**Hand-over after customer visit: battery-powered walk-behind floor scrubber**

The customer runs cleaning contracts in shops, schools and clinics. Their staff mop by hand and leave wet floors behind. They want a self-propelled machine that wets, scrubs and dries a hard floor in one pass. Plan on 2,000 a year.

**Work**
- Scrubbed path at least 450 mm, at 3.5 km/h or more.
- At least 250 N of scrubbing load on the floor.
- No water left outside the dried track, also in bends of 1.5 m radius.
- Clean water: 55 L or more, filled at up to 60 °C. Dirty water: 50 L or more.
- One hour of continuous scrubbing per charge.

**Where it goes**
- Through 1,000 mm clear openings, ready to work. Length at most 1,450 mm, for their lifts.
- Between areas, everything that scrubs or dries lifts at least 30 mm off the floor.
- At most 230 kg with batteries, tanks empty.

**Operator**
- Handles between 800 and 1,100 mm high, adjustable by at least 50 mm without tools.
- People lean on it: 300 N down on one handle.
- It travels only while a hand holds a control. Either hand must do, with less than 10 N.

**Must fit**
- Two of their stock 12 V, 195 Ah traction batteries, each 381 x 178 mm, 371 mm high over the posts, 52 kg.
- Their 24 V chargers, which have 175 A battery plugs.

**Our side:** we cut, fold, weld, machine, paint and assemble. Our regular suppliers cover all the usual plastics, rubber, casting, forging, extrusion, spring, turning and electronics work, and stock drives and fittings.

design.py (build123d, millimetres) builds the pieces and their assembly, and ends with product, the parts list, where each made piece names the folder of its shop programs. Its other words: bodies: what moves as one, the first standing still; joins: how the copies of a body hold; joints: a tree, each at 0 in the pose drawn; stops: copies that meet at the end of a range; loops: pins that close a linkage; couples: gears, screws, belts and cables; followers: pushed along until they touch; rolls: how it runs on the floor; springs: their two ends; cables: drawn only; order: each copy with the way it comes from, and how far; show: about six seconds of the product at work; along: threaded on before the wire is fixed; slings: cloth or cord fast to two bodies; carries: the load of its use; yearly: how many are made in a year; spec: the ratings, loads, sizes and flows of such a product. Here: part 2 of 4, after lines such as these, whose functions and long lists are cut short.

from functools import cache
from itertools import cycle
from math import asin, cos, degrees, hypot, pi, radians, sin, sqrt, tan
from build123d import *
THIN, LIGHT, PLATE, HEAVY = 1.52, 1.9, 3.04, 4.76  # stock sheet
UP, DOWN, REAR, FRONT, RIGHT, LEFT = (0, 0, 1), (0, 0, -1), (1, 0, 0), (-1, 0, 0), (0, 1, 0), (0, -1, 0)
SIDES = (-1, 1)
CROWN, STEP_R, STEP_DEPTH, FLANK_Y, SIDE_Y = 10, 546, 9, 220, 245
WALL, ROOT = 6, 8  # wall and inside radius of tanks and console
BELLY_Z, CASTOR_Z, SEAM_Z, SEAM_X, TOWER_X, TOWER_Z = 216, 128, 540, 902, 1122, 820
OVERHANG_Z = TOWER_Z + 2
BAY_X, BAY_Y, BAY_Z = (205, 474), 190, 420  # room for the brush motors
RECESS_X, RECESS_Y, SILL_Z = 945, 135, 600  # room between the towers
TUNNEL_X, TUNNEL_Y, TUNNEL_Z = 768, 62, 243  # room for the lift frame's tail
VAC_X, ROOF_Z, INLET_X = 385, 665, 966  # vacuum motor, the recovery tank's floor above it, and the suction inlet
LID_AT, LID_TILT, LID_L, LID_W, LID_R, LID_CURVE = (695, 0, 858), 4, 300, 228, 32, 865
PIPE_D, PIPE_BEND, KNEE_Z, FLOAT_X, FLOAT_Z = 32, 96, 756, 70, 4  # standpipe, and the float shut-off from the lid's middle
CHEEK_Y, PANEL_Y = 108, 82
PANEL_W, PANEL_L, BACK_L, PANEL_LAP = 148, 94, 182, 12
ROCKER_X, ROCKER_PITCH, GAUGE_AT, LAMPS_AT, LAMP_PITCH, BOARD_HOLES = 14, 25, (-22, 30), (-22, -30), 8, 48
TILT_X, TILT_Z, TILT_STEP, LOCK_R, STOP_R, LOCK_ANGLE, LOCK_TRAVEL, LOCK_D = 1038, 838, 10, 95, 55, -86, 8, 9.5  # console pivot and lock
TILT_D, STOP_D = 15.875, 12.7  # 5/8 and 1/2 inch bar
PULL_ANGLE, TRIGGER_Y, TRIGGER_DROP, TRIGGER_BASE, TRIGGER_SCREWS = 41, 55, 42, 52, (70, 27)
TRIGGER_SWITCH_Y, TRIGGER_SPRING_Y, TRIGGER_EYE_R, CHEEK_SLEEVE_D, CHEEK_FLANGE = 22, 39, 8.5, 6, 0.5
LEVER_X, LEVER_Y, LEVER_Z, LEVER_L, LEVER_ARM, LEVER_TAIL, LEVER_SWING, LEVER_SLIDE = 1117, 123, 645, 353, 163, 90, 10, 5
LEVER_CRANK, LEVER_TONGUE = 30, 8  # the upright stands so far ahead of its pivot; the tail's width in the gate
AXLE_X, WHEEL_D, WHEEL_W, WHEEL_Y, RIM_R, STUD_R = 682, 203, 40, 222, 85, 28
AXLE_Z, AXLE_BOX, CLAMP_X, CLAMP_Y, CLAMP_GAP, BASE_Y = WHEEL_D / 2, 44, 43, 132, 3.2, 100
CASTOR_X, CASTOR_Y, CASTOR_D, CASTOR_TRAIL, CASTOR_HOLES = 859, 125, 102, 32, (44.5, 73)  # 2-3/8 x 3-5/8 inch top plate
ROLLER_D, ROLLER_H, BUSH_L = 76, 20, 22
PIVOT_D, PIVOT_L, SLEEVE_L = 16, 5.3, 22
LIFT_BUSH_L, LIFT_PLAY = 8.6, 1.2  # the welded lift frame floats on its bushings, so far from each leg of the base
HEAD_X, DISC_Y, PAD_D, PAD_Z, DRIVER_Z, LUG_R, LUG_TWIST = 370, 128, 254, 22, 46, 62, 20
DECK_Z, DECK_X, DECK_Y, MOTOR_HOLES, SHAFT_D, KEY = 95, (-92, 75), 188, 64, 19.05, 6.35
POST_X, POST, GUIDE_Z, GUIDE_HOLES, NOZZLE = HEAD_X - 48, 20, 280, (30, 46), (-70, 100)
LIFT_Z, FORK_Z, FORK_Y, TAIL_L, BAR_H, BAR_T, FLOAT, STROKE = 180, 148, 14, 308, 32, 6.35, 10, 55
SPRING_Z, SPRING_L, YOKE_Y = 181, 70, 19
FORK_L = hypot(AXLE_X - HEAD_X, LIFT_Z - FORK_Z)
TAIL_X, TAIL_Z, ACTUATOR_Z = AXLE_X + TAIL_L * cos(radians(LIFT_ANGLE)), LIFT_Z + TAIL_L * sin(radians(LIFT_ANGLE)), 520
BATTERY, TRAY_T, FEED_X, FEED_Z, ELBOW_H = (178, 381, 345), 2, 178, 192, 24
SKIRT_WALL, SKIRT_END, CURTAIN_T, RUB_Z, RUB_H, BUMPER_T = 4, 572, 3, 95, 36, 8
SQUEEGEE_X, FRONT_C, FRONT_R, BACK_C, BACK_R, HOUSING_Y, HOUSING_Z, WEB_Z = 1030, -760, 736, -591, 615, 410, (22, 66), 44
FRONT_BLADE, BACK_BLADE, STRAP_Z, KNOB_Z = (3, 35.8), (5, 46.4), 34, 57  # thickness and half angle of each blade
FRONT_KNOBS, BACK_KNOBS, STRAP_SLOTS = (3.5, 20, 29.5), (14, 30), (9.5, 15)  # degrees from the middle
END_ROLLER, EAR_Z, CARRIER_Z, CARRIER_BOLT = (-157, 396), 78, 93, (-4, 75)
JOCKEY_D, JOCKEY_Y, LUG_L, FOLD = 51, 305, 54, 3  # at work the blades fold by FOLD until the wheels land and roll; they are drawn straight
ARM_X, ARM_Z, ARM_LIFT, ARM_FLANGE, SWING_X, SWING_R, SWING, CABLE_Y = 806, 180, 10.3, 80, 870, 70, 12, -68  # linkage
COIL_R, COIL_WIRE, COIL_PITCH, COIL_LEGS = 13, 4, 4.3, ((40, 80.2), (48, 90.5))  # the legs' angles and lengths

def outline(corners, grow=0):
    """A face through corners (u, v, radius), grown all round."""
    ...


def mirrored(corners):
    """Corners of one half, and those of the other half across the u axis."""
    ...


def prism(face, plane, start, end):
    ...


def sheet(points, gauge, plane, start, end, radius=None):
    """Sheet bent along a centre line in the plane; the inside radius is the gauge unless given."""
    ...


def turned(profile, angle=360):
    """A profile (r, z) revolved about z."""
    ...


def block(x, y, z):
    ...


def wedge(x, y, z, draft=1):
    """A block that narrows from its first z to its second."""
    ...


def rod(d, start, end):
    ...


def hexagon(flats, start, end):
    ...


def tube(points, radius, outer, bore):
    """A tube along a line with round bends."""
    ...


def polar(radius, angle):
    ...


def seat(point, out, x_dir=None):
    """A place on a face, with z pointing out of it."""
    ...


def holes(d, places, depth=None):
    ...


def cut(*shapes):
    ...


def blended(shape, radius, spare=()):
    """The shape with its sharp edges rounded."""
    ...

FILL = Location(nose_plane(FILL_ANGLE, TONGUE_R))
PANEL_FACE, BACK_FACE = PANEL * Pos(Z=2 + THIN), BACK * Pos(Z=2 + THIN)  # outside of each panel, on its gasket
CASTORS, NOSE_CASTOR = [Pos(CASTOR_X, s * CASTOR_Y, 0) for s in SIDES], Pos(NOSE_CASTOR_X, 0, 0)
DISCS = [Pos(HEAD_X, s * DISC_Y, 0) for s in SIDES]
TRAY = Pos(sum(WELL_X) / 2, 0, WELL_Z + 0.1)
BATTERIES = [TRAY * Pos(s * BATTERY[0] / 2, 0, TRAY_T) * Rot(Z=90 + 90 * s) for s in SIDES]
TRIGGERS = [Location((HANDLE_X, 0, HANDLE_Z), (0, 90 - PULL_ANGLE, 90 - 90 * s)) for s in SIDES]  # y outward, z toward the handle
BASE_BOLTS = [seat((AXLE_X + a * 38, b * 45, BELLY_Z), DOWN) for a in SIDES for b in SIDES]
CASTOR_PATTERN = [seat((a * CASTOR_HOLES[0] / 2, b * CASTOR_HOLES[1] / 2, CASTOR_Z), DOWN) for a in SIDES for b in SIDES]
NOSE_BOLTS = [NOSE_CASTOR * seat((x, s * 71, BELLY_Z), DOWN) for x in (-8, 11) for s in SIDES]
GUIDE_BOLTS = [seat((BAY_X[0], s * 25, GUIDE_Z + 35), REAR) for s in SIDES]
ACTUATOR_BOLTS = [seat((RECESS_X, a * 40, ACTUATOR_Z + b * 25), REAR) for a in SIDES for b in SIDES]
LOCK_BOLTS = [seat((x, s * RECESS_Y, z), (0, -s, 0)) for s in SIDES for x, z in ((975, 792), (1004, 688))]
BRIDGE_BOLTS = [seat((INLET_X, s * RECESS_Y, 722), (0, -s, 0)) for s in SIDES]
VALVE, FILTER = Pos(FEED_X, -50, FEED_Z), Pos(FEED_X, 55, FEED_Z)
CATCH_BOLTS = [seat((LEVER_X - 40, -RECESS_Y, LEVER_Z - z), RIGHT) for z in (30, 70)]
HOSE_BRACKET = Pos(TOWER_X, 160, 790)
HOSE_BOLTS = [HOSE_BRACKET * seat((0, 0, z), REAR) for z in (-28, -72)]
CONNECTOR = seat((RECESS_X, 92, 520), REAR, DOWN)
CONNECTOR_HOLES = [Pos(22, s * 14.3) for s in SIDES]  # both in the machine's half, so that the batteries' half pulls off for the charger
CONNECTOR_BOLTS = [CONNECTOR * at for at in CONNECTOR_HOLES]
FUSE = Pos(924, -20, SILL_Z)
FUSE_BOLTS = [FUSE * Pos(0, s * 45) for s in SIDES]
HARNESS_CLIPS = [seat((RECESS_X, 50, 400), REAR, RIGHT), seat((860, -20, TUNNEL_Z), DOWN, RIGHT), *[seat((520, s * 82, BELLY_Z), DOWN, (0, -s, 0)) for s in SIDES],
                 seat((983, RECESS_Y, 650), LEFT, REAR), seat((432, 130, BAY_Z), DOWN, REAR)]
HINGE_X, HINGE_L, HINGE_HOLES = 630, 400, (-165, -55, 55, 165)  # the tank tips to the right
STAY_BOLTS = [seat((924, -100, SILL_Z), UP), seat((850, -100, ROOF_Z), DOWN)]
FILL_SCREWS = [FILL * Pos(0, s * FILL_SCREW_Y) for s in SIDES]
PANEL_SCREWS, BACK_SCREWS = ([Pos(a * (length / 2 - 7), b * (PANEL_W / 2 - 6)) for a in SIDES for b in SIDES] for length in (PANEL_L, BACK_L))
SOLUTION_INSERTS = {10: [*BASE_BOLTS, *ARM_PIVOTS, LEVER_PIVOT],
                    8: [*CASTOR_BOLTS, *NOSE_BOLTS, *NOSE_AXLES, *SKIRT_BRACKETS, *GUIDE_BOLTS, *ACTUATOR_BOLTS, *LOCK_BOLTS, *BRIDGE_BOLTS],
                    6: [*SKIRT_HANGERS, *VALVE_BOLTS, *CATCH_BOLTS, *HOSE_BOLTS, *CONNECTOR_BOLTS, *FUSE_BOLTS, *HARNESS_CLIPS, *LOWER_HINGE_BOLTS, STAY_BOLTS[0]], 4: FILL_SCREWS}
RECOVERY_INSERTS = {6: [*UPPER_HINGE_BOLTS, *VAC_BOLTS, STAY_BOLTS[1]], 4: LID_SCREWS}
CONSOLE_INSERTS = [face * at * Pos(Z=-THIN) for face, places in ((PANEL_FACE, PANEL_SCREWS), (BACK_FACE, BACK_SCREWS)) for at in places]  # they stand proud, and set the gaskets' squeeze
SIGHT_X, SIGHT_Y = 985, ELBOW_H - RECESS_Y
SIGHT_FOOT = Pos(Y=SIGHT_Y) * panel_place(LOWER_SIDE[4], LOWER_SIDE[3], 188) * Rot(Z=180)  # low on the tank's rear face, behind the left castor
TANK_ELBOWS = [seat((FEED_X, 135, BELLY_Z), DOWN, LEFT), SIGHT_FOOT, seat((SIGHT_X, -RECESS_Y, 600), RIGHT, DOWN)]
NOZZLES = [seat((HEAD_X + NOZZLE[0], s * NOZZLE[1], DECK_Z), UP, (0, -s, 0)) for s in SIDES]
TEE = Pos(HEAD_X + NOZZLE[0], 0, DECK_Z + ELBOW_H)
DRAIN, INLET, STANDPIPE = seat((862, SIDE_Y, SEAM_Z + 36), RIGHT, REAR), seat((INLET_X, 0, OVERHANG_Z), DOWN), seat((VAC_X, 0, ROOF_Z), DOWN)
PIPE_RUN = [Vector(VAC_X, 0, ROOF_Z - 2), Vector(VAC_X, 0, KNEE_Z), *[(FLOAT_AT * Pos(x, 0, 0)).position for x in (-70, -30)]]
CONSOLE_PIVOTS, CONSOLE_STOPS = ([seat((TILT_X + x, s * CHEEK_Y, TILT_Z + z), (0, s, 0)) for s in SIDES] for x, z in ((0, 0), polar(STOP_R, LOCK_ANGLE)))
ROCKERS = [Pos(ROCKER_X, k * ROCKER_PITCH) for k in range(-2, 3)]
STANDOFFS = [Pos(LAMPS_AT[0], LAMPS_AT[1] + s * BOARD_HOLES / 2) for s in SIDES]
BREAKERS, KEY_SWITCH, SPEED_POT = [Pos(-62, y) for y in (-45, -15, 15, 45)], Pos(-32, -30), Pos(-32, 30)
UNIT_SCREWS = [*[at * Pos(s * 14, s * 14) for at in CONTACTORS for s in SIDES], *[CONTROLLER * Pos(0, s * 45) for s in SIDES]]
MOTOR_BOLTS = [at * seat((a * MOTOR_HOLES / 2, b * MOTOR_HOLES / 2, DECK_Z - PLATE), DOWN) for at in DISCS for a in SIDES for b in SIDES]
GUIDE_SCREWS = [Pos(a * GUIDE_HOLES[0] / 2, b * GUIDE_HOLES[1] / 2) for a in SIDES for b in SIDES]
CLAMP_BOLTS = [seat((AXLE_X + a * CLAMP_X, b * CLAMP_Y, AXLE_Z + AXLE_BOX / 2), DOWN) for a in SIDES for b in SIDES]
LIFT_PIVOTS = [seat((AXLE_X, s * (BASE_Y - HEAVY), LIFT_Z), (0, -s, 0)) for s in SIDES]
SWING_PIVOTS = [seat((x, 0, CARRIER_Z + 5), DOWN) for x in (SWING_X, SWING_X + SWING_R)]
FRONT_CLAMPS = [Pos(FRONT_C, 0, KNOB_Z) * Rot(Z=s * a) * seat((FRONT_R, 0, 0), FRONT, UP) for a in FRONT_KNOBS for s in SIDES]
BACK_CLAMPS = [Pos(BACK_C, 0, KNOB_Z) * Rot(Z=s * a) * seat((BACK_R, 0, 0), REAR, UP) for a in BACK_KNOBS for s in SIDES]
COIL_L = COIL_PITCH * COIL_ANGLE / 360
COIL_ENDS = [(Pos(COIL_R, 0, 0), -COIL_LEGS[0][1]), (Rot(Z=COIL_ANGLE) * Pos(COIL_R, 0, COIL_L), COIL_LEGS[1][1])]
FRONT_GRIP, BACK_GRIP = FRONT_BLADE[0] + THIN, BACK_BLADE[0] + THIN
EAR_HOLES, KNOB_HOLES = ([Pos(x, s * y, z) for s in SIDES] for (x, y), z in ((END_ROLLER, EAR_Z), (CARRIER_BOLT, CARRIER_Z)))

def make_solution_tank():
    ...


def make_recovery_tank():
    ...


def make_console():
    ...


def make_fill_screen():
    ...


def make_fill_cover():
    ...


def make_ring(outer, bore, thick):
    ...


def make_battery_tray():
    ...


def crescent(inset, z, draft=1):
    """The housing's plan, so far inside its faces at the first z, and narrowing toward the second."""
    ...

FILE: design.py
@cache
def make_squeegee_housing(drilled=True):
    low, top = HOUSING_Z
    with BuildPart() as housing:
        add(crescent(0, (top, low)))
        pads = [at * Rot(Y=90) * wedge((-5, 8.3), (-7, 7), (WEB_Z + 3 - KNOB_Z, top + 1 - KNOB_Z)) for at in FRONT_CLAMPS + BACK_CLAMPS]
        cut(crescent(4, (top, WEB_Z + 4)) - [*pads, wedge((-40, 40), (-28, 28), (WEB_Z, top + 1))], crescent(4, (low, WEB_Z)))
        cut(wedge((-19.5, 19.5), (-24, 24), (WEB_Z, top - 4)))
        add(turned([(0, top), (19.5, top), (18.7, 125), (0, 125)]))  # hose spigot
        cut(turned([(0, top - 4), (15.5, top - 4), (16.2, 125), (0, 125)]))
        ear = outline([(END_ROLLER[0] - 30, END_ROLLER[1] + 10, 11), (-122, 372, 4), (-113, 384, 4), (-133, 407, 4)])
        ear = extrude(Pos(Z=top) * ear, 5, taper=2, mode=Mode.PRIVATE)
        add([ear - crescent(4, (top + 6, top - 1)) for ear in (ear, ear.mirror(Plane.XZ))])
        for s in SIDES:
            with Locations((CARRIER_BOLT[0], s * CARRIER_BOLT[1])):
                add(turned([(0, WEB_Z + 2), (8.5, WEB_Z + 2), (7.7, CARRIER_Z), (0, CARRIER_Z)]))
            with Locations((END_ROLLER[0], s * END_ROLLER[1])):
                add(turned([(0, top), (9, top), (8.6, EAR_Z), (0, EAR_Z)]))
        add(block((20, BACK_C + BACK_R), (-26, 26), (top, top + 3)))  # gate land
        with Locations(*EAR_HOLES, *KNOB_HOLES):
            cut(turned([(0, 0), (3.25, 0), (2.9, -22), (0, -22)]))
        with Locations(*[(CARRIER_BOLT[0], s * CARRIER_BOLT[1], WEB_Z) for s in SIDES]):
            cut(turned([(0, 0), (4.5, 0), (4, 22), (0, 22)]))
        if drilled:
            holes(8, EAR_HOLES, 13)
            holes(8, KNOB_HOLES, 17.5)
            holes(6.8, KNOB_HOLES, 20)
            holes(6, FRONT_CLAMPS + BACK_CLAMPS, 10.5)
    return housing.part


def arc_strip(centre, radius, gauge, low, angle):
    return Pos(centre) * Rot(Z=-angle) * turned([(radius, low), (radius + gauge, low), (radius + gauge, HOUSING_Z[1] - 0.5), (radius, HOUSING_Z[1] - 0.5)], 2 * angle)


@cache
def make_front_blade():
    with BuildPart() as blade:
        add(arc_strip(FRONT_C, FRONT_R - FRONT_BLADE[0], FRONT_BLADE[0], 0, FRONT_BLADE[1]))
        holes(6.6, FRONT_CLAMPS, 8)
        cut(*[Pos(FRONT_C) * Rot(Z=a) * block((FRONT_R - 8, FRONT_R + 2), (-3, 3), (0, 10)) for a in range(-25, 26, 10)])  # let air and water in
    return blade.part


@cache
def make_rear_blade():
    with BuildPart() as blade:
        add(arc_strip(BACK_C, BACK_R, BACK_BLADE[0], 0, BACK_BLADE[1]))
        holes(6.6, BACK_CLAMPS, 8)
    return blade.part


@cache
def make_front_strap():
    with BuildPart() as strap:
        add(arc_strip(FRONT_C, FRONT_R - FRONT_GRIP, THIN, STRAP_Z, FRONT_BLADE[1] - 2))
        holes(6.6, FRONT_CLAMPS, 8)
        with BuildSketch(*[Plane(Pos(FRONT_C, 0, KNOB_Z - 5) * Rot(Z=s * a) * seat((FRONT_R, 0, 0), FRONT, RIGHT)) for a in STRAP_SLOTS for s in SIDES]):
            SlotOverall(26, 5)
        extrude(amount=8, mode=Mode.SUBTRACT)
    return strap.part


@cache
def make_rear_strap():
    with BuildPart() as strap:
        add(arc_strip(BACK_C, BACK_R + BACK_BLADE[0], THIN, STRAP_Z, BACK_BLADE[1] - 3))
        holes(6.6, BACK_CLAMPS, 8)
    return strap.part


@cache
def make_wheel_lug():
    with BuildPart() as lug:
        with BuildSketch(Plane.XZ):
            add(outline([(-11, -10, 9), (8, -10, 9), (LUG_L, 9, 0.5), (LUG_L, 35, 0.5), (LUG_L - 16, 35, 10), (-11, 8, 9)]))
            Circle(3.3, mode=Mode.SUBTRACT)
        extrude(amount=PLATE / 2, both=True)
    return lug.part


@cache
def make_squeegee_arm():
    y, z, swing = TUNNEL_Y - 0.3 - HEAVY / 2, CARRIER_Z + 5 + HEAVY / 2 - ARM_Z, SWING_X - ARM_X
    end, eye = swing + SWING_R + 32, LEVER_X - LEVER_ARM - ARM_X
    ear = [(end, CABLE_Y - 10, 8), (eye - 10, CABLE_Y - 10, 8), (eye - 32, -46, 10)]  # the cable's nipple hangs under it, beside the swinging carrier
    leg = outline([(-20, z - 10, 1), (ARM_FLANGE, z - 10, 1), (ARM_FLANGE, z + 28, 10), (20, z + 36, 20), (20, 20, 18), (-20, 20, 18)])  # it runs on as a flange along the plate
    with BuildPart() as arm:
        add(sheet([(-y, 20), (-y, z), (y, z), (y, 20)], HEAVY, Plane.YZ, -20, ARM_FLANGE))
        add(prism(leg, Plane.XZ, -TUNNEL_Y, TUNNEL_Y), mode=Mode.INTERSECT)
        add(prism(outline([(10, 46, 1), (end, 46, 8), *ear, (10, -46, 1)]), Plane.XY, z - HEAVY / 2, z + HEAVY / 2))
        fillet([arm.edges().sort_by_distance((ARM_FLANGE, s * 46, z))[0] for s in SIDES], 5)
        holes(PIVOT_D, [seat((0, 0, 0), RIGHT)])
        holes(10.5, [(swing, 0, z), (swing + SWING_R, 0, z)])
        holes(5, [(eye, CABLE_Y, z)])
    return arm.part


@cache
def make_squeegee_carrier():
    x = SQUEEGEE_X - SWING_X
    with BuildPart() as carrier:
        with BuildSketch():
            add(outline(mirrored([(-22, 22, 20), (95, 38, 20), (x - 22, 95, 12), (x + 16, 95, 10)])))
            Circle(PIVOT_D / 2, mode=Mode.SUBTRACT)
            SlotArc(Edge.make_circle(SWING_R, start_angle=-SWING, end_angle=SWING), PIVOT_D + 0.2, mode=Mode.SUBTRACT)
            SlotCenterPoint((x + 20, 0), (x, 0), 48, mode=Mode.SUBTRACT)
            for s in SIDES:  # open to the rear: a squeegee that snags slips out from under its knobs
                SlotCenterPoint((x + 20, s * CARRIER_BOLT[1]), (x + CARRIER_BOLT[0], s * CARRIER_BOLT[1]), 9, mode=Mode.SUBTRACT)
        extrude(amount=HEAVY)
    return carrier.part


@cache
def make_squeegee_spring():
    """Two legs from a coil about z: the first bears on the tank, the second on the arm."""
    r, wire = COIL_R, COIL_WIRE / 2
    with BuildPart() as spring:
        add(turned([(r - wire, -wire), (r + wire, -wire), (r + wire, COIL_L + wire), (r - wire, COIL_L + wire)]))
        add([at * axle(COIL_WIRE - 0.02, 0, length) for at, length in COIL_ENDS])
    return spring.part


@cache
def make_lever():
    y, top, arm, half = HEAVY / 2, LEVER_L - HEAVY / 2, CABLE_Y + LEVER_Y, LEVER_TONGUE / 2
    tail = [(-half, 10 - LEVER_TAIL, 8), (-half, -LEVER_TAIL - 14, 2), (half, -LEVER_TAIL - 14, 2), (half, 10 - LEVER_TAIL, 8)]
    with BuildPart() as lever:
        add(sheet([(y, 0), (y, top), (-78, top)], HEAVY, Plane.YZ, -LEVER_CRANK - 14, 14 - LEVER_CRANK, 7))
        add(prism(outline([(-LEVER_CRANK, 74, 1), (-LEVER_CRANK - 14, 0, 1), *tail, (16, 8, 14)]), Plane.XZ, -HEAVY, 0))  # the crank, the tail and the arm
        add(sheet([(0, y), (-LEVER_ARM, y), (-LEVER_ARM, arm + 6)], HEAVY, Plane.XY, -12, 12, 7))
        holes(12.6, [seat((0, 0, 0), RIGHT)], 6)
        holes(5, [seat((-LEVER_ARM, arm, 0), REAR)], 6)
    return lever.part

@cache
def make_lever_catch():  # carries the lever's pivot, and a gate with a notch at each end
    y, lifted, half = RECESS_Y - LEVER_Y, -LEVER_TAIL * tan(radians(LEVER_SWING)), LEVER_TONGUE / 2
    with BuildPart() as catch:
        add(sheet([(PLATE / 2, LEVER_TAIL + 15), (PLATE / 2, 0), (34, 0)], PLATE, Plane.YZ, -52, 15))
        cut(block((lifted - half - 0.6, half), (y + HEAVY - 0.8, y + HEAVY + LEVER_SLIDE + 0.5), (-3, 3)),
            *[block(x, (y - 0.3, y + HEAVY), (-3, 3)) for x in ((lifted - half - 0.6, lifted + half + 0.6), (-half - 0.3, half))])
        holes(6.6, [Pos(-LEVER_X, RECESS_Y, LEVER_TAIL - LEVER_Z) * at for at in CATCH_BOLTS], 5)
        holes(10.2, [seat((0, 0, LEVER_TAIL), RIGHT)], 5)
    return catch.part


# ---------------------------------------------------------------- Base and lift
@cache
def make_base_plate():
    y, top, foot = BASE_Y - HEAVY / 2, BELLY_Z - HEAVY / 2, AXLE_Z + AXLE_BOX / 2 + HEAVY / 2
    with BuildPart() as base:
        add(sheet([(-CLAMP_Y - 48, foot), (-y, foot), (-y, top), (y, top), (y, foot), (CLAMP_Y + 48, foot)], HEAVY, Plane.YZ, -58, 58))
        holes(11, [Pos(-AXLE_X) * at for at in BASE_BOLTS + CLAMP_BOLTS], 6)
        holes(10.5, [Pos(-AXLE_X) * at for at in LIFT_PIVOTS], 6)
    return base.part


@cache
def make_outrigger():  # takes the weight from the tank's side wall to the axle
    y, top, foot = WHEEL_Y - WHEEL_W / 2 - 12, BELLY_Z - HEAVY / 2, AXLE_Z + AXLE_BOX / 2 + 1.5 * HEAVY
    with BuildPart() as outrigger:
        add(sheet([(CLAMP_Y - 22, foot), (y, foot), (y, top), (y + 26, top)], HEAVY, Plane.YZ, -58, 58))
        holes(11, [(s * CLAMP_X, CLAMP_Y) for s in SIDES])
    return outrigger.part


@cache
def make_castor_bracket():
    y, top, web = 54, BELLY_Z - HEAVY / 2, CASTOR_Z + HEAVY / 2
    with BuildPart() as bracket:
        add(sheet([(-80, top), (-y, top), (-y, web), (y, web), (y, top), (80, top)], HEAVY, Plane.YZ, -18, 21))
        add(block((-32, 32), (-46, 46), (CASTOR_Z, CASTOR_Z + HEAVY)))
        holes(9, [*CASTOR_PATTERN, *[NOSE_CASTOR.inverse() * at for at in NOSE_BOLTS]], 6)
    return bracket.part


@cache
def make_axle_bracket():
    x, ear, low = AXLE_BOX / 2 + 0.3 + PLATE / 2, AXLE_BOX / 2 - PLATE / 2, -AXLE_BOX / 2 - CLAMP_GAP - PLATE / 2
    with BuildPart() as bracket:
        add(sheet([(-58, ear), (-x, ear), (-x, low), (x, low), (x, ear), (58, ear)], PLATE, Plane.XZ, -18, 18))
        holes(11, [(s * CLAMP_X, 0) for s in SIDES])
    return bracket.part


@cache
def make_axle_pad():  # the bracket squeezes it by a fifth
    with BuildPart() as pad:
        with BuildSketch():
            RectangleRounded(32, 36, 3)
        extrude(amount=4)
    return pad.part


@cache
def make_lift_bar():
    y = BASE_Y - HEAVY - LIFT_PLAY - BAR_T / 2
    with BuildPart() as bar:
        add(sheet([(-FORK_L - 18, FORK_Y), (-115, FORK_Y), (-42, y), (42, y), (100, FORK_Y), (TAIL_L + 16, FORK_Y)], BAR_T, Plane.XY, -BAR_H / 2, BAR_H / 2, 15))
        ends = bar.edges().filter_by(Axis.Y).group_by(Axis.X)
        fillet(ends[0] + ends[-1], 15)
        holes(PIVOT_D, [seat((0, y, 0), RIGHT)], 6)
        holes(10.3, [seat((TAIL_L, FORK_Y, 0), RIGHT)], 6)
        with BuildSketch(Plane.XZ), Locations((-FORK_L, 0)):
            SlotCenterToCenter(5, 12.3)
        extrude(amount=30, both=True, mode=Mode.SUBTRACT)
    return bar.part


@cache
def make_lift_spacer():
    with BuildPart() as spacer:
        Box(70, 2 * FORK_Y - BAR_T, HEAVY)
    return spacer.part


@cache
def make_actuator_bracket():
    x, y = HEAVY / 2, 10.3 + HEAVY / 2
    with BuildPart() as bracket:
        add(sheet([(x, 55), (x, y), (TAIL_X - RECESS_X + 15, y)], HEAVY, Plane.XY, -40, 40))
        add(prism(outline(mirrored([(-1, 40, 0.5), (16, 40, 0.5), (TAIL_X - RECESS_X + 15, 12, 8)])), Plane.XZ, -60, 0), mode=Mode.INTERSECT)
        holes(9, [Pos(-RECESS_X, 0, -ACTUATOR_Z) * at for at in ACTUATOR_BOLTS[2:]], 6)
        holes(10.3, [seat((TAIL_X - RECESS_X, y, 0), RIGHT)], 6)
    return bracket.part


# ---------------------------------------------------------------- Scrub head
@cache
def make_deck():
    z = -PLATE / 2
    with BuildPart() as deck:
        add(sheet([(DECK_X[0], 22), (DECK_X[0], z), (DECK_X[1], z), (DECK_X[1], 22)], PLATE, Plane.XZ, -DECK_Y, DECK_Y))
        for d, places in ((40, DISCS), (11, MOTOR_BOLTS), (22, NOZZLES)):
            holes(d, [(at.position.X - HEAD_X, at.position.Y) for at in places])
    return deck.part


@cache
def make_spring_post():
    shoulder = SPRING_Z - 3 - DECK_Z
    with BuildPart() as post:
        with BuildSketch(Plane.XZ):
            half = [(30, 0, 0.5), (17, 45, 20), (17, shoulder, 0.5), (10, shoulder, 0.5), (10, shoulder + SPRING_L + 28, 5)]
            add(outline([*half, *[(-x, z, r) for x, z, r in reversed(half)]]))
            with Locations((0, FORK_Z - DECK_Z)):
                SlotCenterToCenter(2 * FLOAT, 12.3, rotation=90, mode=Mode.SUBTRACT)
        extrude(amount=HEAVY / 2, both=True)
    return post.part


@cache
def make_guide_post():
    with BuildPart() as post:
        with BuildSketch():
            RectangleRounded(POST, POST, 3)
            RectangleRounded(POST - 4, POST - 4, 1, mode=Mode.SUBTRACT)
        extrude(amount=230)
    return post.part


@cache
def make_yoke_plate():
    with BuildPart() as plate:
        with BuildSketch():
            Rectangle(34, 2 * YOKE_Y)
            Rectangle(20.5, HEAVY + 0.6, mode=Mode.SUBTRACT)
        extrude(amount=HEAVY)
    return plate.part


@cache
def make_yoke_link():
    top = SPRING_Z + SPRING_L + HEAVY + 3 - FORK_Z
    with BuildPart() as link:
        with BuildSketch(Plane.XZ):
            add(outline([(-17, -15, 14), (17, -15, 14), (17, top, 2), (-17, top, 2)]))
            Circle(6.15, mode=Mode.SUBTRACT)
        extrude(amount=PLATE / 2, both=True)
    return link.part


@cache
def make_guide_bracket():
    x, z, half = BAY_X[0] - POST_X + HEAVY / 2, -HEAVY / 2, POST / 2 + 4.2
    with BuildPart() as bracket:
        add(sheet([(x, 50), (x, z), (23, z)], HEAVY, Plane.XZ, -40, 40))
        cut(block((-half, half), (-half, half), (-6, 1)))
        holes(9, [Pos(-POST_X, 0, -GUIDE_Z) * at for at in GUIDE_BOLTS], 6)
        holes(5, GUIDE_SCREWS)
    return bracket.part


# ---------------------------------------------------------------- Console's mounts, panels and brackets
@cache
def make_lock_plate():
    with BuildPart() as plate:
        with BuildSketch(Plane.XZ):
            add(outline([(18, 18, 16), (-18, 18, 16), (-18, -28, 6), (-88, -28, 10), (-88, -166, 10), (-16, -166, 10), (38, -108, 12)]))
            Circle(TILT_D / 2 + 0.15, mode=Mode.SUBTRACT)
            SlotArc(Edge.make_circle(STOP_R, start_angle=LOCK_ANGLE - TILT_STEP, end_angle=LOCK_ANGLE + TILT_STEP), STOP_D + 0.3, mode=Mode.SUBTRACT)
            with Locations(*[polar(LOCK_R, LOCK_ANGLE + k * TILT_STEP) for k in (-1, 0, 1)]):
                Circle(LOCK_D / 2 + 0.15, mode=Mode.SUBTRACT)
            with Locations(*[(at.position.X - TILT_X, at.position.Z - TILT_Z) for at in (*LOCK_BOLTS[:2], BRIDGE_BOLTS[0])]):
                Circle(4.5, mode=Mode.SUBTRACT)
        extrude(amount=HEAVY / 2, both=True)
    return plate.part


@cache
def make_adapter_bracket():
    y, z = RECESS_Y - HEAVY - PLATE / 2, 30 - PLATE / 2
    with BuildPart() as bracket:
        add(sheet([(-y, -14), (-y, z), (y, z), (y, -14)], PLATE, Plane.YZ, -28, 28))
        holes(39, [(0, 0)])
        holes(9, [seat((0, 0, 0), RIGHT)])
    return bracket.part


@cache
def make_hose_bracket():  # carries the flow knob and the drain hose's end
    with BuildPart() as bracket:
        add(sheet([(PLATE / 2, -86), (PLATE / 2, -PLATE / 2), (112, -PLATE / 2)], PLATE, Plane.XZ, -28, 28))
        fillet(bracket.edges().filter_by(Axis.Z).group_by(Axis.X)[-1], 8)
        holes(6.6, [HOSE_BRACKET.inverse() * at for at in HOSE_BOLTS], 5)
        holes(10.2, [(28, 0)], 5)
        holes(38, [(82, 0)], 5)
        cut(block((82, 112), (-14, 14), (-5, 1)))
    return bracket.part


@cache
def make_panel_gasket(length=PANEL_L):  # squeezed by a third
    with BuildPart() as gasket:
        with BuildSketch():
            RectangleRounded(length, PANEL_W, 6)
            RectangleRounded(length - 2 * PANEL_LAP, PANEL_W - 2 * PANEL_LAP, 6, mode=Mode.SUBTRACT)
        extrude(amount=3)
        holes(7, PANEL_SCREWS if length == PANEL_L else BACK_SCREWS)
    return gasket.part


@cache
def make_switch_panel():
    with BuildPart() as panel:
        with BuildSketch():
            RectangleRounded(PANEL_L, PANEL_W, 6)
            with Locations(*ROCKERS):
                Rectangle(30, 22, mode=Mode.SUBTRACT)
            with Locations(GAUGE_AT):
                Rectangle(18, 42, mode=Mode.SUBTRACT)
        extrude(amount=-THIN)
        holes(4.5, PANEL_SCREWS)
        holes(4.2, STANDOFFS)
        holes(5.4, [(LAMPS_AT[0], LAMPS_AT[1] + (k - 1.5) * LAMP_PITCH) for k in range(4)])
    return panel.part


@cache
def make_rear_panel():
    with BuildPart() as panel:
        with BuildSketch():
            RectangleRounded(BACK_L, PANEL_W, 6)
        extrude(amount=-THIN)
        holes(4.5, BACK_SCREWS + UNIT_SCREWS)
        holes(10.2, [*BREAKERS, SPEED_POT])
        holes(16.2, [KEY_SWITCH])
    return panel.part


@cache
def make_monitor_board():
    with BuildPart() as board:
        with BuildSketch():
            Rectangle(22, BOARD_HOLES + 9)
        extrude(amount=1.6)
        holes(3.2, [(0, s * BOARD_HOLES / 2) for s in SIDES])
    return board.part


@cache
def make_trigger_bracket():
    z, y, lug = -TRIGGER_BASE - LIGHT / 2, CHEEK_Y - WALL - LIGHT / 2, 7.3 + LIGHT / 2
    with BuildPart() as bracket:
        add(sheet([(86, z), (y, z), (y, -TRIGGER_SCREWS[0] - 7)], LIGHT, Plane.YZ, -TRIGGER_SCREWS[1] - 7, TRIGGER_SCREWS[1] + 7))
        add(block((-9, 9), (12, 86), (z - LIGHT / 2, z + LIGHT / 2)))
        cut(*[block(x, (TRIGGER_Y - 9, TRIGGER_Y + 9), (z - 2, z + 2)) for x in ((-9, -4.5), (4.5, 9))])
        add(sheet([(-lug, 6 - TRIGGER_DROP), (-lug, z), (lug, z), (lug, 6 - TRIGGER_DROP)], LIGHT, Plane.XZ, -TRIGGER_Y - 7, 7 - TRIGGER_Y))
        holes(4.2, [seat((0, TRIGGER_Y, -TRIGGER_DROP), REAR)])
        holes(5.4, [seat((s * TRIGGER_SCREWS[1], y, -TRIGGER_SCREWS[0]), RIGHT) for s in SIDES], 3)
        holes(7.2, [(0, TRIGGER_SWITCH_Y, z)], 3)
        holes(3, [(0, TRIGGER_SPRING_Y, z)], 3)
    return bracket.part


# ---------------------------------------------------------------- Turned and sawn pieces, tube and springs
def make_roller_bushing():
    return make_ring(12, 8.2, BUSH_L)


def make_pivot_bushing():
    return make_ring(PIVOT_D - 0.2, 10.2, PIVOT_L)


def make_lift_bushing():
    return make_ring(PIVOT_D - 0.2, 10.2, LIFT_BUSH_L)


def make_pivot_sleeve():
    return make_ring(20, 10.2, SLEEVE_L)


@cache
def make_console_axle():
    half = RECESS_Y + 0.3
    with BuildPart() as bar:
        Cylinder(TILT_D / 2, 2 * half)
        holes(10, [seat((0, 0, s * half), (0, 0, s)) for s in SIDES], 21)
        holes(8.5, [seat((0, 0, s * half), (0, 0, s)) for s in SIDES], 26)
    return bar.part


@cache
def make_stop_rod():
    with BuildPart() as bar:
        Cylinder(STOP_D / 2, 2 * RECESS_Y - 1)
    return bar.part


@cache
def make_lock_pin():
    with BuildPart() as pin:
        Cylinder(LOCK_D / 2, RECESS_Y - 40, align=(Align.CENTER, Align.CENTER, Align.MAX))
        chamfer(pin.edges().filter_by(GeomType.CIRCLE).sort_by(Axis.Z)[-1], 0.8)
        holes(5, [seat((0, 0, -11), REAR)])
    return pin.part


def make_lock_tube():
    return make_ring(14, 10, 2 * (RECESS_Y - 13.5 - LOCK_TRAVEL))


@cache
def make_standpipe():
    with BuildPart() as pipe:
        add(tube([p - PIPE_RUN[0] for p in PIPE_RUN], PIPE_BEND, PIPE_D, PIPE_D - 3))
    return pipe.part


SPRINGS = {"head": (32, 3.5, SPRING_L), "adapter": (45.5, 3, 63.5), "lock": (9, 1, 80), "lever": (17, 2, 28 + PLATE - HEAVY), "trigger": (7, 0.8, 13)}  # outside, wire, fitted length


def make_spring(name):
    outer, wire, length = SPRINGS[name]
    return make_ring(outer, outer - 2 * wire, length)


# ---------------------------------------------------------------- Bought parts, to their outside sizes
FLATS = {5: 8, 6: 10, 8: 13, 10: 16, 12: 18, 16: 22}
UNITS = {"Rocker": ((30, 22, 20), ((-10, 0), (10, 0), (0, -5), (0, 5))), "Gauge": ((18, 42, 18), ((0, -10), (0, 10))), "Breaker": ((28, 18, 30), ((-8, 0), (8, 0))),
         "Key switch": ((24, 24, 34), ((0, -6), (0, 6))), "Speed pot": ((22, 22, 14), ((0, -6), (0, 6))), "Contactor": ((38, 38, 50), ((-10, -10), (-10, 10), (10, -10), (10, 10))),
         "Controller": ((44, 110, 52), [(0, y) for y in range(-48, 49, 12)]), "Reverse button": ((10, 10, 10), ((-3, 0), (3, 0))),
         "Trigger switch": ((12, 12, 12), ((-3, 0), (3, 0)))}  # size behind the panel, and places of the terminals
UNITS["Control breaker"], UNITS["Lift switch"] = UNITS["Breaker"], UNITS["Rocker"]
TERMINALS = {**{name: (3, (0, 0, -5), [(*p, -size[2] - THIN) for p in pins]) for name, (size, pins) in UNITS.items()},  # thickness, how it stands out, feet
             "Fuse": (8, (0, 0, 8), [(0, s * 25, 18) for s in SIDES]),
             "Battery": (16, (0, 0, 26), [(-50, s * 145, BATTERY[2]) for s in SIDES]), "Connector": (8, (0, 0, 6), [(a * 38, b * 13, 25) for a in SIDES for b in SIDES]),
             "Brush motor": (6, (0, 0, 12), [(20, s * 14, 215) for s in SIDES]), "Vacuum motor": (5, (0, 0, -8), [(0, s * 15, -190) for s in SIDES]),
             "Transaxle": (5, (0, -10, 0), [(-80, -90, s * 15) for s in SIDES]), "Actuator": (4, (0, 0, -8), [(42, s * 8, -160) for s in SIDES]),
             "Valve": (4, (0, 0, -7), [(0, s * 7, -48) for s in SIDES]), "Monitor board": (1, (0, 0, -0.1), [(-7, s * 17, 0) for s in SIDES])}


@cache
def unit(add_shapes, cut_shapes=()):
    with BuildPart() as part:
        add(list(add_shapes))
        if cut_shapes:
            cut(*cut_shapes)
    return part.part


def post(d, low, high, x=0, y=0):
    return rod(d, (x, y, low), (x, y, high))


def axle(d, low, high, x=0, z=0):
    return rod(d, (x, low, z), (x, high, z))


def terminals(name):
    d, out, feet = TERMINALS[name]
    return [rod(d, foot, Vector(foot) + out) for foot in feet]


def make_bolt(d, length):
    return unit((post(d, -length, 0), hexagon(FLATS[d], 0, {5: 3.5, 6: 4, 8: 5.3, 10: 6.4}[d])))


def make_thumb_screw():
    return unit((post(5, -25, 0), post(8.5, 0, 5)), (hexagon(4, 2.5, 5),))


def make_pan_screw(d, length):
    r, high = {3: (2.8, 2.4), 4: (4, 3.1), 5: (4.75, 3.7), 6.3: (6, 5.2)}[d]
    cross = (block((-0.6 * r, 0.6 * r), (-0.4, 0.4), (high - 1.5, high)), block((-0.4, 0.4), (-0.6 * r, 0.6 * r), (high - 1.5, high)))
    return unit((turned([(0, -length), (d / 2, -length), (d / 2, 0), (r, 0), (r, high / 2), (0.6 * r, high), (0, high)]),), cross)


def make_sunk_screw():
    return unit((turned([(0, -20), (2.5, -20), (2.5, -2.3), (4.65, -0.15), (0, -0.15)]),))


def make_dome_bolt():
    return unit((turned([(0, -20), (3, -20), (3, 0), (8, 0), (8, 0.8), (4.5, 2.8), (0, 3.3)]),))


def make_shoulder_screw(d, length, thread):
    return unit((post(thread, -length - 1.7 * thread, -length), post(d - 0.05, -length, 0), hexagon(FLATS[d], 0, 0.65 * d)))


def make_wing_screw():
    return unit((post(6, -14, 0), post(13, 0, 8), prism(outline([(-6, 2, 1), (6, 2, 1), (15, 16, 4), (-15, 16, 4)]), Plane.YZ, -1.5, 1.5)))


def make_star_knob():
    return unit((post(8, -20, 0), post(18, 0, 12), post(40, 12, 24)), tuple(post(12, 12, 24, *polar(22, a)) for a in range(0, 360, 60)))


def make_lock_nut(d):
    high, collar = {5: (4.7, 6.2), 6: (5.2, 7), 8: (6.8, 9.2), 10: (8.4, 11.4)}[d]
    return unit((hexagon(FLATS[d], 0, high), post(0.9 * FLATS[d], high, collar)), (post(d, 0, collar),))


def make_thin_nut(d):
    return unit((hexagon(FLATS[d], 0, min(d / 2, 5)),), (post(d, 0, 5),))


def make_insert(d):
    """Knurled brass, closed at its inner end."""
    return unit((post(d + 3, -d - 11, 0),), (post(d, -d - 9, 0),))


def make_cheek_sleeve():  # carries its screw's preload through the plastic wall
    return unit((post(CHEEK_SLEEVE_D, -WALL, 0), post(8, 0, CHEEK_FLANGE)), (post(4.3, -WALL, CHEEK_FLANGE),))


def make_clevis_pin(d, grip):
    groove = d / 2 + 3
    return unit((post(d - 0.1, -grip - 4, 0), post(d + 6, 0, 3)), (turned([(groove / 2, -grip - 1.2), (d, -grip - 1.2), (d, -grip), (groove / 2, -grip)]),))


def make_e_clip(groove):
    return unit((post({8: 16, 9: 18.5}[groove], 0, 0.2 + groove / 10),), (post(groove, 0, 2), block((-12, 0), (-0.45 * groove, 0.45 * groove), (0, 2))))


def make_transaxle():
    box = block((-AXLE_BOX / 2, AXLE_BOX / 2), (-195, 195), (-AXLE_BOX / 2, AXLE_BOX / 2))
    return unit((box.fillet(6, box.edges().filter_by(Axis.Y)), axle(100, 35, 85), axle(84, -90, 85, -80), block((-80, 0), (35, 85), (-42, 42)),
                 *terminals("Transaxle")), (axle(20.1, -195, 195),))


def make_axle_shaft():
    """One half shaft with its hub; the transaxle's differential holds and drives both."""
    face = WHEEL_Y - 10
    return unit((axle(20, 1, face), axle(76, face - 6, face), axle(25.6, face, face + 6), axle(30, 195.2, face),
                 *[axle(6, face, face + 14, *polar(STUD_R, a)) for a in range(0, 360, 90)]))


def make_castor_plate():
    return unit((block((-30, 30), (-46, 46), (CASTOR_Z - 4, CASTOR_Z)), post(48, 116, CASTOR_Z), post(12, 108, 116), post(20, 105, 108)),
                tuple(post(9, 120, CASTOR_Z, a * CASTOR_HOLES[0] / 2, b * CASTOR_HOLES[1] / 2) for a in SIDES for b in SIDES))


def make_castor_fork():
    leg = outline([(-18, 110, 1), (CASTOR_TRAIL - 6, 38, 9), (CASTOR_TRAIL + 14, 42, 9), (18, 110, 1)])
    return unit((post(52, 108.1, 116), prism(leg, Plane.XZ, 14.3, 17.3), prism(leg, Plane.XZ, -17.3, -14.3), axle(10, -21, 21, CASTOR_TRAIL, CASTOR_D / 2)), (post(12.1, 108, 116),))

def make_wheel(d, width, bore):
    r, half = d / 2, width / 2
    return unit((turned([(bore / 2, -half), (bore / 2 + 4, -half), (bore / 2 + 5, 3 - half), (0.7 * r, 3 - half), (0.72 * r, -half), (r - 3, -half), (r, 3 - half),
                         (r, half - 3), (r - 3, half), (0.72 * r, half), (0.7 * r, half - 3), (bore / 2 + 5, half - 3), (bore / 2 + 4, half), (bore / 2, half)]),))


def make_actuator():
    return unit((axle(24, -10, 10), block((-12, 12), (-10, 10), (-45, 0)), post(44, -245, -45), post(44, -160, -45, 42), block((0, 42), (-22, 22), (-80, -45)),
                 *terminals("Actuator")), (axle(10.1, -10, 10), post(20.1, -245, -90)))


def make_actuator_rod():
    return unit((post(20, -12, ACTUATOR_Z - TAIL_Z - 90),), (axle(10.1, -10, 10),))


def make_brush_motor():
    return unit((post(116, 0, 40), post(100, 40, 215), *terminals("Brush motor")),
                (post(SHAFT_D + 0.1, 0, 30), *[post(10, 0, 20, a * MOTOR_HOLES / 2, b * MOTOR_HOLES / 2) for a in SIDES for b in SIDES]))


def make_key():
    return unit((block((SHAFT_D / 2 - 3.55, SHAFT_D / 2 + 2.8), (-KEY / 2, KEY / 2), (8, 33)),))


def make_brush_shaft():  # 3/4 inch, with a 1/4 inch keyseat
    return unit((post(SHAFT_D, 4, DECK_Z + 30 - DRIVER_Z),), (post(8, 4, 26), make_key().solid()))


def make_pad():  # 10 inch floor pad
    return unit((turned([(56.5, 0), (PAD_D / 2, 0), (PAD_D / 2, PAD_Z), (42.5, PAD_Z), (42.5, 13), (56.5, 13)]),))


def make_battery():  # BCI group 921: 381 x 178, and 371 over the posts
    case = block((-BATTERY[0] / 2, BATTERY[0] / 2), (-BATTERY[1] / 2, BATTERY[1] / 2), (0, BATTERY[2]))
    return unit((blended(case, 8), *terminals("Battery"), *[post(24, BATTERY[2], BATTERY[2] + 6, 20, y) for y in range(-150, 151, 60)]))


def make_vacuum_motor():
    ears = [Rot(Z=a) * block((60, 93), (-9, 9), (-84.5, -79.5)) for a in (-60, 60, 180)]
    return unit((post(145, -84.5, 0), post(90, -190, -84.5), axle(36, 0, 90, -45, -40), *ears, *terminals("Vacuum motor")),
                (post(40, -55, 0), axle(28, -14, 90, -45, -40), rod(28, (0, 0, -40), (-45, 0, -40)), *[post(6.6, -85, -79, *polar(84, a)) for a in (-60, 60, 180)]))


def make_float_cage():
    slots = [Rot(Z=a) * block((-40, 40), (-5, 5), (-100, -28)) for a in range(0, 180, 45)]
    ear, seat_z = LID_L / 2 - 22 - FLOAT_X, THIN - FLOAT_Z
    return unit((post(64, -112, 22), rod(40, (-43, 0, 0), (0, 0, 0)), block((20, ear + 6), (-12, 12), (seat_z, seat_z + 4))),
                (post(54, -108, -22), post(30, -22, 14), rod(PIPE_D, (-43, 0, 0), (-30, 0, 0)), rod(27, (-30, 0, 0), (0, 0, 0)), post(4.5, -5, 5, ear), *slots))


def make_elbow(stem, barb, bore, high, reach):
    """Its stem has a barb that spreads the tank seal behind the wall."""
    r = stem / 2
    return unit((turned([(0, -12), (r, -12), (r + 0.5, -8), (r, -8), (r, 2), (r + 2.5, 2), (r + 2.5, high + r + 2), (0, high + r + 2)]), rod(barb, (0, 0, high), (reach, 0, high))),
                (post(bore, -12, high + bore / 2 + 0.5), rod(bore - 0.5, (0, 0, high), (reach, 0, high))))


def make_tank_seal(stem):
    """For a hole 8 wider than the stem, where it is squeezed by a sixth."""
    r = stem / 2
    return unit((turned([(r - 0.4, 2), (r + 7, 2), (r + 7, 0), (r + 4.4, 0), (r + 4.4, -12), (r - 0.4, -12)]),))


def make_bung():
    return unit((turned([(0, 5), (10, 5), (10, 0), (7.4, 0), (7.4, -WALL), (8.5, -WALL), (6, -12), (0, -12)]),))


def make_harness_clip():
    return unit((block((-7, 20), (-6, 6), (0, 1.5)), axle(21, -6, 6, 20, 10.5)), (axle(17, -6, 6, 20, 10.5), post(6.4, 0, 2)))


def make_fuse():
    return unit((block((-12, 12), (-55, 55), (0, 6)), block((-12, 12), (-35, 35), (6, 18)), *terminals("Fuse")), tuple(post(6.6, 0, 6, 0, s * 45) for s in SIDES))


def make_ferrule(barb, hose):
    """Its lip is crimped on the barb's root, its sleeve on the hose."""
    return unit((post(hose + 1.6, -1, 16),), (post(barb, -1, 0), post(hose, 0, 16)))


def make_tee():
    return unit((axle(10, -30, 30), block((-8, 8), (-8, 8), (-8, 8)), post(10, 0, 30)), (axle(6, -30, 30), post(5.5, 0, 30)))


def make_filter():
    return unit((axle(10, -45, 45), post(46, -16, 12), post(40, -56, -16)), (axle(6, -45, 45), post(34, -52, 6)))


def make_valve():
    top = BELLY_Z - FEED_Z
    return unit((axle(10, -40, 40), block((-18, 18), (-19, 19), (-16, top)), block((-22, 16), (-36, 36), (top - 4, top)), post(30, -48, -16), rod(8, (30, 0, 0), (0, 0, 0)),
                 *terminals("Valve")), (axle(6, -40, 40), post(9, -28, 5), *[post(6.6, top - 4, top, -14, s * 28) for s in SIDES]))


def make_hinge_leaf(side):
    knuckles = [rod(7, (x + 0.2, 0, 0), (x + 49.8, 0, 0)) + block((x + 0.2, x + 49.8), (-4, -2.5), sorted((0, 5 * side))) for x in range(-200 + 25 * (side + 1), 200, 100)]
    pin = rod(3 + 0.1 * (side > 0), (-HINGE_L / 2, 0, 0), (HINGE_L / 2, 0, 0))
    leaf = block((-HINGE_L / 2, HINGE_L / 2), (-4, -2.5), sorted((4 * side, 32 * side)))
    screws = [axle(6.6, -5, 0, x, 21 * side) for x in HINGE_HOLES]
    return unit((leaf, *knuckles), (pin, *screws)) if side > 0 else unit((leaf, *knuckles, pin), tuple(screws))


def make_stay():
    low, high = (at.position for at in STAY_BOLTS)
    rope = [low + (-6, 0, 2), low + (-22, 0, 2), low + (-42, 0, 34), low + (-265, 0, 34), (low.X - 265, low.Y, high.Z - 2), high + (-6, 0, -2)]
    return unit((tube(rope, 12, 3, 0), *[at * post(16, 0, 4) for at in STAY_BOLTS]), tuple(at * post(6.4, 0, 4) for at in STAY_BOLTS))


def make_drain_hose():
    return unit((tube(DRAIN_HOSE, 60, 38, 30.5), Pos(DRAIN_HOSE[-1]) * turned([(18, -40), (22.5, -40), (22.5, 0), (18, 0)])))


def make_drain_plug():
    return unit((post(PIPE_D, -25, 0), post(45, 0, 5), post(8, 5, 22), rod(7, (-18, 0, 22), (18, 0, 22))))


def make_lever_grip():
    sleeve = block((-16.5, 16.5), (-84, -10), (-5, 5))
    return unit((blended(sleeve.fillet(9, sleeve.edges().filter_by(Axis.Z).group_by(Axis.Y)[0]), 2.5),), (block((-13.6, 13.6), (-78, -10), (-2.28, 2.28)),))


def panel_unit(name, *front, cuts=()):
    """An electric part behind a panel, with its terminals at the back."""
    x, y, deep = UNITS[name][0]
    return unit((block((-x / 2, x / 2), (-y / 2, y / 2), (-deep - THIN, -THIN)), *terminals(name), *front), tuple(cuts))


def make_rocker():  # like the key switch and the knobs, it is drawn in one piece with its lever
    paddle = prism(Face(Wire.make_polygon([(-13, 2), (13, 2), (13, 5), (0, 6), (-13, 11)])), Plane.XZ, -9, 9)
    return panel_unit("Rocker", block((-15, 15), (-11, 11), (-2, 0)), block((-16.5, 16.5), (-12.3, 12.3), (0, 2)), paddle)


def make_breaker():
    return panel_unit("Breaker", post(10, -2, 7), post(6, 7, 12))


def make_gauge():
    return panel_unit("Gauge", block((-9, 9), (-21, 21), (-2, 0)), block((-11, 11), (-23, 23), (0, 3)))


def make_contactor():
    return panel_unit("Contactor", cuts=[post(4, -12, 0, s * 14, s * 14) for s in SIDES])


def make_controller():
    return panel_unit("Controller", cuts=[post(4, -12, 0, 0, s * 45) for s in SIDES])


def make_connector():
    return unit((block((-45, 45), (-27, 27), (0, 25)), *terminals("Connector")), tuple(at * post(6.6, 0, 25) for at in CONNECTOR_HOLES))


# ---------------------------------------------------------------- The pieces: shape, places, and what each is
def made(shape, places, material, finish, folder=None, **more):
    return shape, places, {"folder": folder, "material": material, "finish": finish, **more}


def bought(shape, places, name, **more):
    return shape, places, {"bought": name, **more}


def thread(male, d, start, end, pitch=None):
    return {"male": male, "d": d, "pitch": pitch or {3: 0.5, 4: 0.7, 5: 0.8, 6: 1, 8: 1.25, 10: 1.5}[d], "from": list(start), "to": list(end)}


def raised(places, height, flip=False):
    return [at * Pos(Z=height) * Rot(X=180 * flip) for at in places]


def on(bases, places):
    return [base * at for base in bases for at in places]


def bolts(d, length, places, grip):
    """Those that have no lock nut go in with thread locker."""
    return bought(lambda: make_bolt(d, length), raised(places, grip), f"ISO4017 M{d}x{length} A2")


def pan_screws(d, length, places):
    return bought(lambda: make_pan_screw(d, length), places, f"TAPPING {d}x{length} A2" if d % 1 else f"ISO7045 M{d}x{length} A2")


def shoulder_screws(d, length, size, places):
    return bought(lambda: make_shoulder_screw(d, length, size), raised(places, length), f"hexagon-head shoulder screw {d}x{length} M{size}", **BRIGHT,
                  threads=[thread(True, size, (0, 0, -length), (0, 0, -length - 1.7 * size))])


def lock_nuts(d, places):
    return bought(lambda: make_lock_nut(d), places, f"ISO10511 M{d}", **BRIGHT)


def inserts(d, places):
    return bought(lambda: make_insert(d), places, f"closed-end knurled brass insert M{d}", material="brass C360", finish="brass", threads=[thread(False, d, (0, 0, 0), (0, 0, -d - 9))])


def spring(name, places):
    return made(lambda: make_spring(name), places, "stainless steel 304", "stainless steel")


def hose(points, radius, outer, bore, name, material="rubber EPDM", finish="black rubber"):
    return bought(lambda: tube([Vector(p) - Vector(points[0]) for p in points], radius, outer, bore), [Pos(points[0])], name, material=material, finish=finish)


def electric(shape, places, name, grams, **more):
    return bought(shape, places, name, grams=grams, finish="black plastic", **more)


HOME, GREY, BLACK, RED = [Location()], "#565c60 plastic", "black plastic", "#c8322a plastic"
STEEL, PAINTED, STAINLESS = ("mild steel S235", "zinc steel"), ("mild steel S235", "black paint"), ("stainless steel 304", "stainless steel")
PLASTIC, FITTING = dict(material="PA6", finish=BLACK), dict(material="PA6", finish="white plastic")
STRONG = "structural steel S355"
RUBBER, BARE, BRIGHT = dict(material="rubber EPDM", finish="black rubber"), dict(material="mild steel S235", finish="zinc steel"), dict(material="stainless steel 304", finish="stainless steel")
RUB = [Pos(Z=RUB_Z), Pos(Z=RUB_Z) * Rot(X=180)]
FORK, TAIL, ACTUATOR = Pos(HEAD_X, 0, FORK_Z), Pos(TAIL_X, 0, TAIL_Z), Pos(TAIL_X, 0, ACTUATOR_Z)
FORK_PIN, ACTUATOR_PINS = FORK * seat((0, YOKE_Y + PLATE, 0), RIGHT, UP), [at * seat((0, y, 0), RIGHT, REAR) for at, y in ((TAIL, FORK_Y + BAR_T / 2), (ACTUATOR, 10.3 + HEAVY))]
BUSH_ENDS, HINGE = raised(LIFT_PIVOTS, LIFT_BUSH_L) + raised(SWING_PIVOTS, PIVOT_L), Pos(HINGE_X, SIDE_Y + 4, SEAM_Z)
ADAPTER_Z, VACUUM = OVERHANG_Z - 3.5, Pos(VAC_X, 0, ROOF_Z - 5.5)
TRIGGER_SWITCHES = on(TRIGGERS, [Pos(0, TRIGGER_SWITCH_Y, THIN - TRIGGER_BASE - LIGHT)])
BOARD, FLOW_KNOB = PANEL_FACE * Pos(*LAMPS_AT, -7.6), HOSE_BRACKET * Pos(28, 0, 0)
COIL = seat((ARM_X, 51, ARM_Z), LEFT, (cos(radians(90 + COIL_LEGS[0][0])), 0, sin(radians(90 + COIL_LEGS[0][0]))))
SUCTION_HOSE = [(INLET_X, 0, ADAPTER_Z - 74), (INLET_X, 0, 650), (1090, 0, 570), (1090, 0, 320), (SQUEEGEE_X, 0, 210), (SQUEEGEE_X, 0, 102)]
DRAIN_HOSE = [*[tuple((DRAIN * Pos(x, 0, 22)).position) for x in (23, 140)], (1090, 250, 350), (TOWER_X + 82, 160, 350), (TOWER_X + 82, 160, 830)]
FEED_HOSE = [(FEED_X, -70, FEED_Z), (FEED_X, -135, FEED_Z), (245, -135, FEED_Z), (TEE.position.X, 0, FEED_Z), tuple(TEE.position + (0, 0, 9))]
SIGHT_START, SIGHT_AHEAD = ((SIGHT_FOOT * Pos(x, 0, ELBOW_H)).position for x in (10, 11))
SIGHT_TUBE = [SIGHT_START, SIGHT_START + (SIGHT_AHEAD - SIGHT_START) * (SIGHT_X - SIGHT_START.X) / (SIGHT_AHEAD - SIGHT_START).X, (SIGHT_X, SIGHT_Y, 590)]  # its top has no clamp, and pulls off to drain the tank
SMALL_CLAMPS = [*on(TANK_ELBOWS[:2] + NOZZLES, [seat((16, 0, ELBOW_H), REAR)]), *[at * seat((0, s * y, 0), (0, s, 0)) for at, y in ((FILTER, 27), (VALVE, 27), (TEE, 16)) for s in SIDES]]
SPRUNG = "sprung swivel castor 4 inch, 300 N preload, 20 travel"
TILT_ENDS = raised(CONSOLE_PIVOTS, RECESS_Y + 0.3 - CHEEK_Y)
M10_FINE = [thread(True, 10, (0, 0, -THIN), (0, 0, 7), 1)]

PIECES = {
    "Solution tank": made(make_solution_tank, HOME, "HDPE", GREY),
    "Recovery tank": made(make_recovery_tank, HOME, "HDPE", GREY),
    "Console": made(make_console, HOME, "HDPE", GREY),
    "Insert M10": inserts(10, SOLUTION_INSERTS[10]),
    "Insert M8": inserts(8, SOLUTION_INSERTS[8]),
    "Insert M6": inserts(6, RECOVERY_INSERTS[6] + SOLUTION_INSERTS[6]),
    "Insert M4": inserts(4, RECOVERY_INSERTS[4] + SOLUTION_INSERTS[4] + CONSOLE_INSERTS),
    "Fill screen": made(make_fill_screen, [FILL], "PP", GREY),
    "Fill screw": pan_screws(4, 12, raised(FILL_SCREWS, 2.5)),
    "Fill cover": made(make_fill_cover, [FILL], "PP", GREY),
    "Battery tray": made(make_battery_tray, [TRAY], "HDPE", BLACK),
    "Battery": electric(make_battery, BATTERIES, "lead-acid traction battery 12 V 195 Ah", 52000),
    "Connector": electric(make_connector, [CONNECTOR], "battery connector pair 175 A", 300),
    "Connector screw": bolts(6, 35, CONNECTOR_BOLTS, 25),
    "Fuse": electric(make_fuse, [FUSE], "covered holder with 100 A strip fuse", 120),
    "Fuse screw": bolts(6, 16, FUSE_BOLTS, 6),
    "Harness clip": bought(make_harness_clip, HARNESS_CLIPS, "cushioned P-clip 17", **BRIGHT),
    "Clip screw": bolts(6, 12, HARNESS_CLIPS, 1.5),
    # running gear
    "Base plate": made(make_base_plate, [Pos(AXLE_X, 0, 0)], *PAINTED),
    "Base screw": bolts(10, 20, BASE_BOLTS, HEAVY),
    "Outrigger": made(make_outrigger, [Pos(AXLE_X, 0, 0) * Rot(Z=a) for a in (180, 0)], *PAINTED),
    "Transaxle": electric(make_transaxle, [Pos(AXLE_X, 0, AXLE_Z)], "differential transaxle with motor 24 V 250 W 105 rpm", 9000),
    "Axle shaft": bought(make_axle_shaft, [Pos(AXLE_X, 0, AXLE_Z) * Rot(X=a) for a in (180, 0)], "differential transaxle with motor 24 V 250 W 105 rpm", **BARE,
                         threads=[thread(True, 6, (x, WHEEL_Y - 10, z), (x, WHEEL_Y + 4, z)) for x, z in (polar(STUD_R, a) for a in range(0, 360, 90))]),
    "Axle bracket": made(make_axle_bracket, [Pos(AXLE_X, s * CLAMP_Y, AXLE_Z) for s in SIDES], *STEEL),
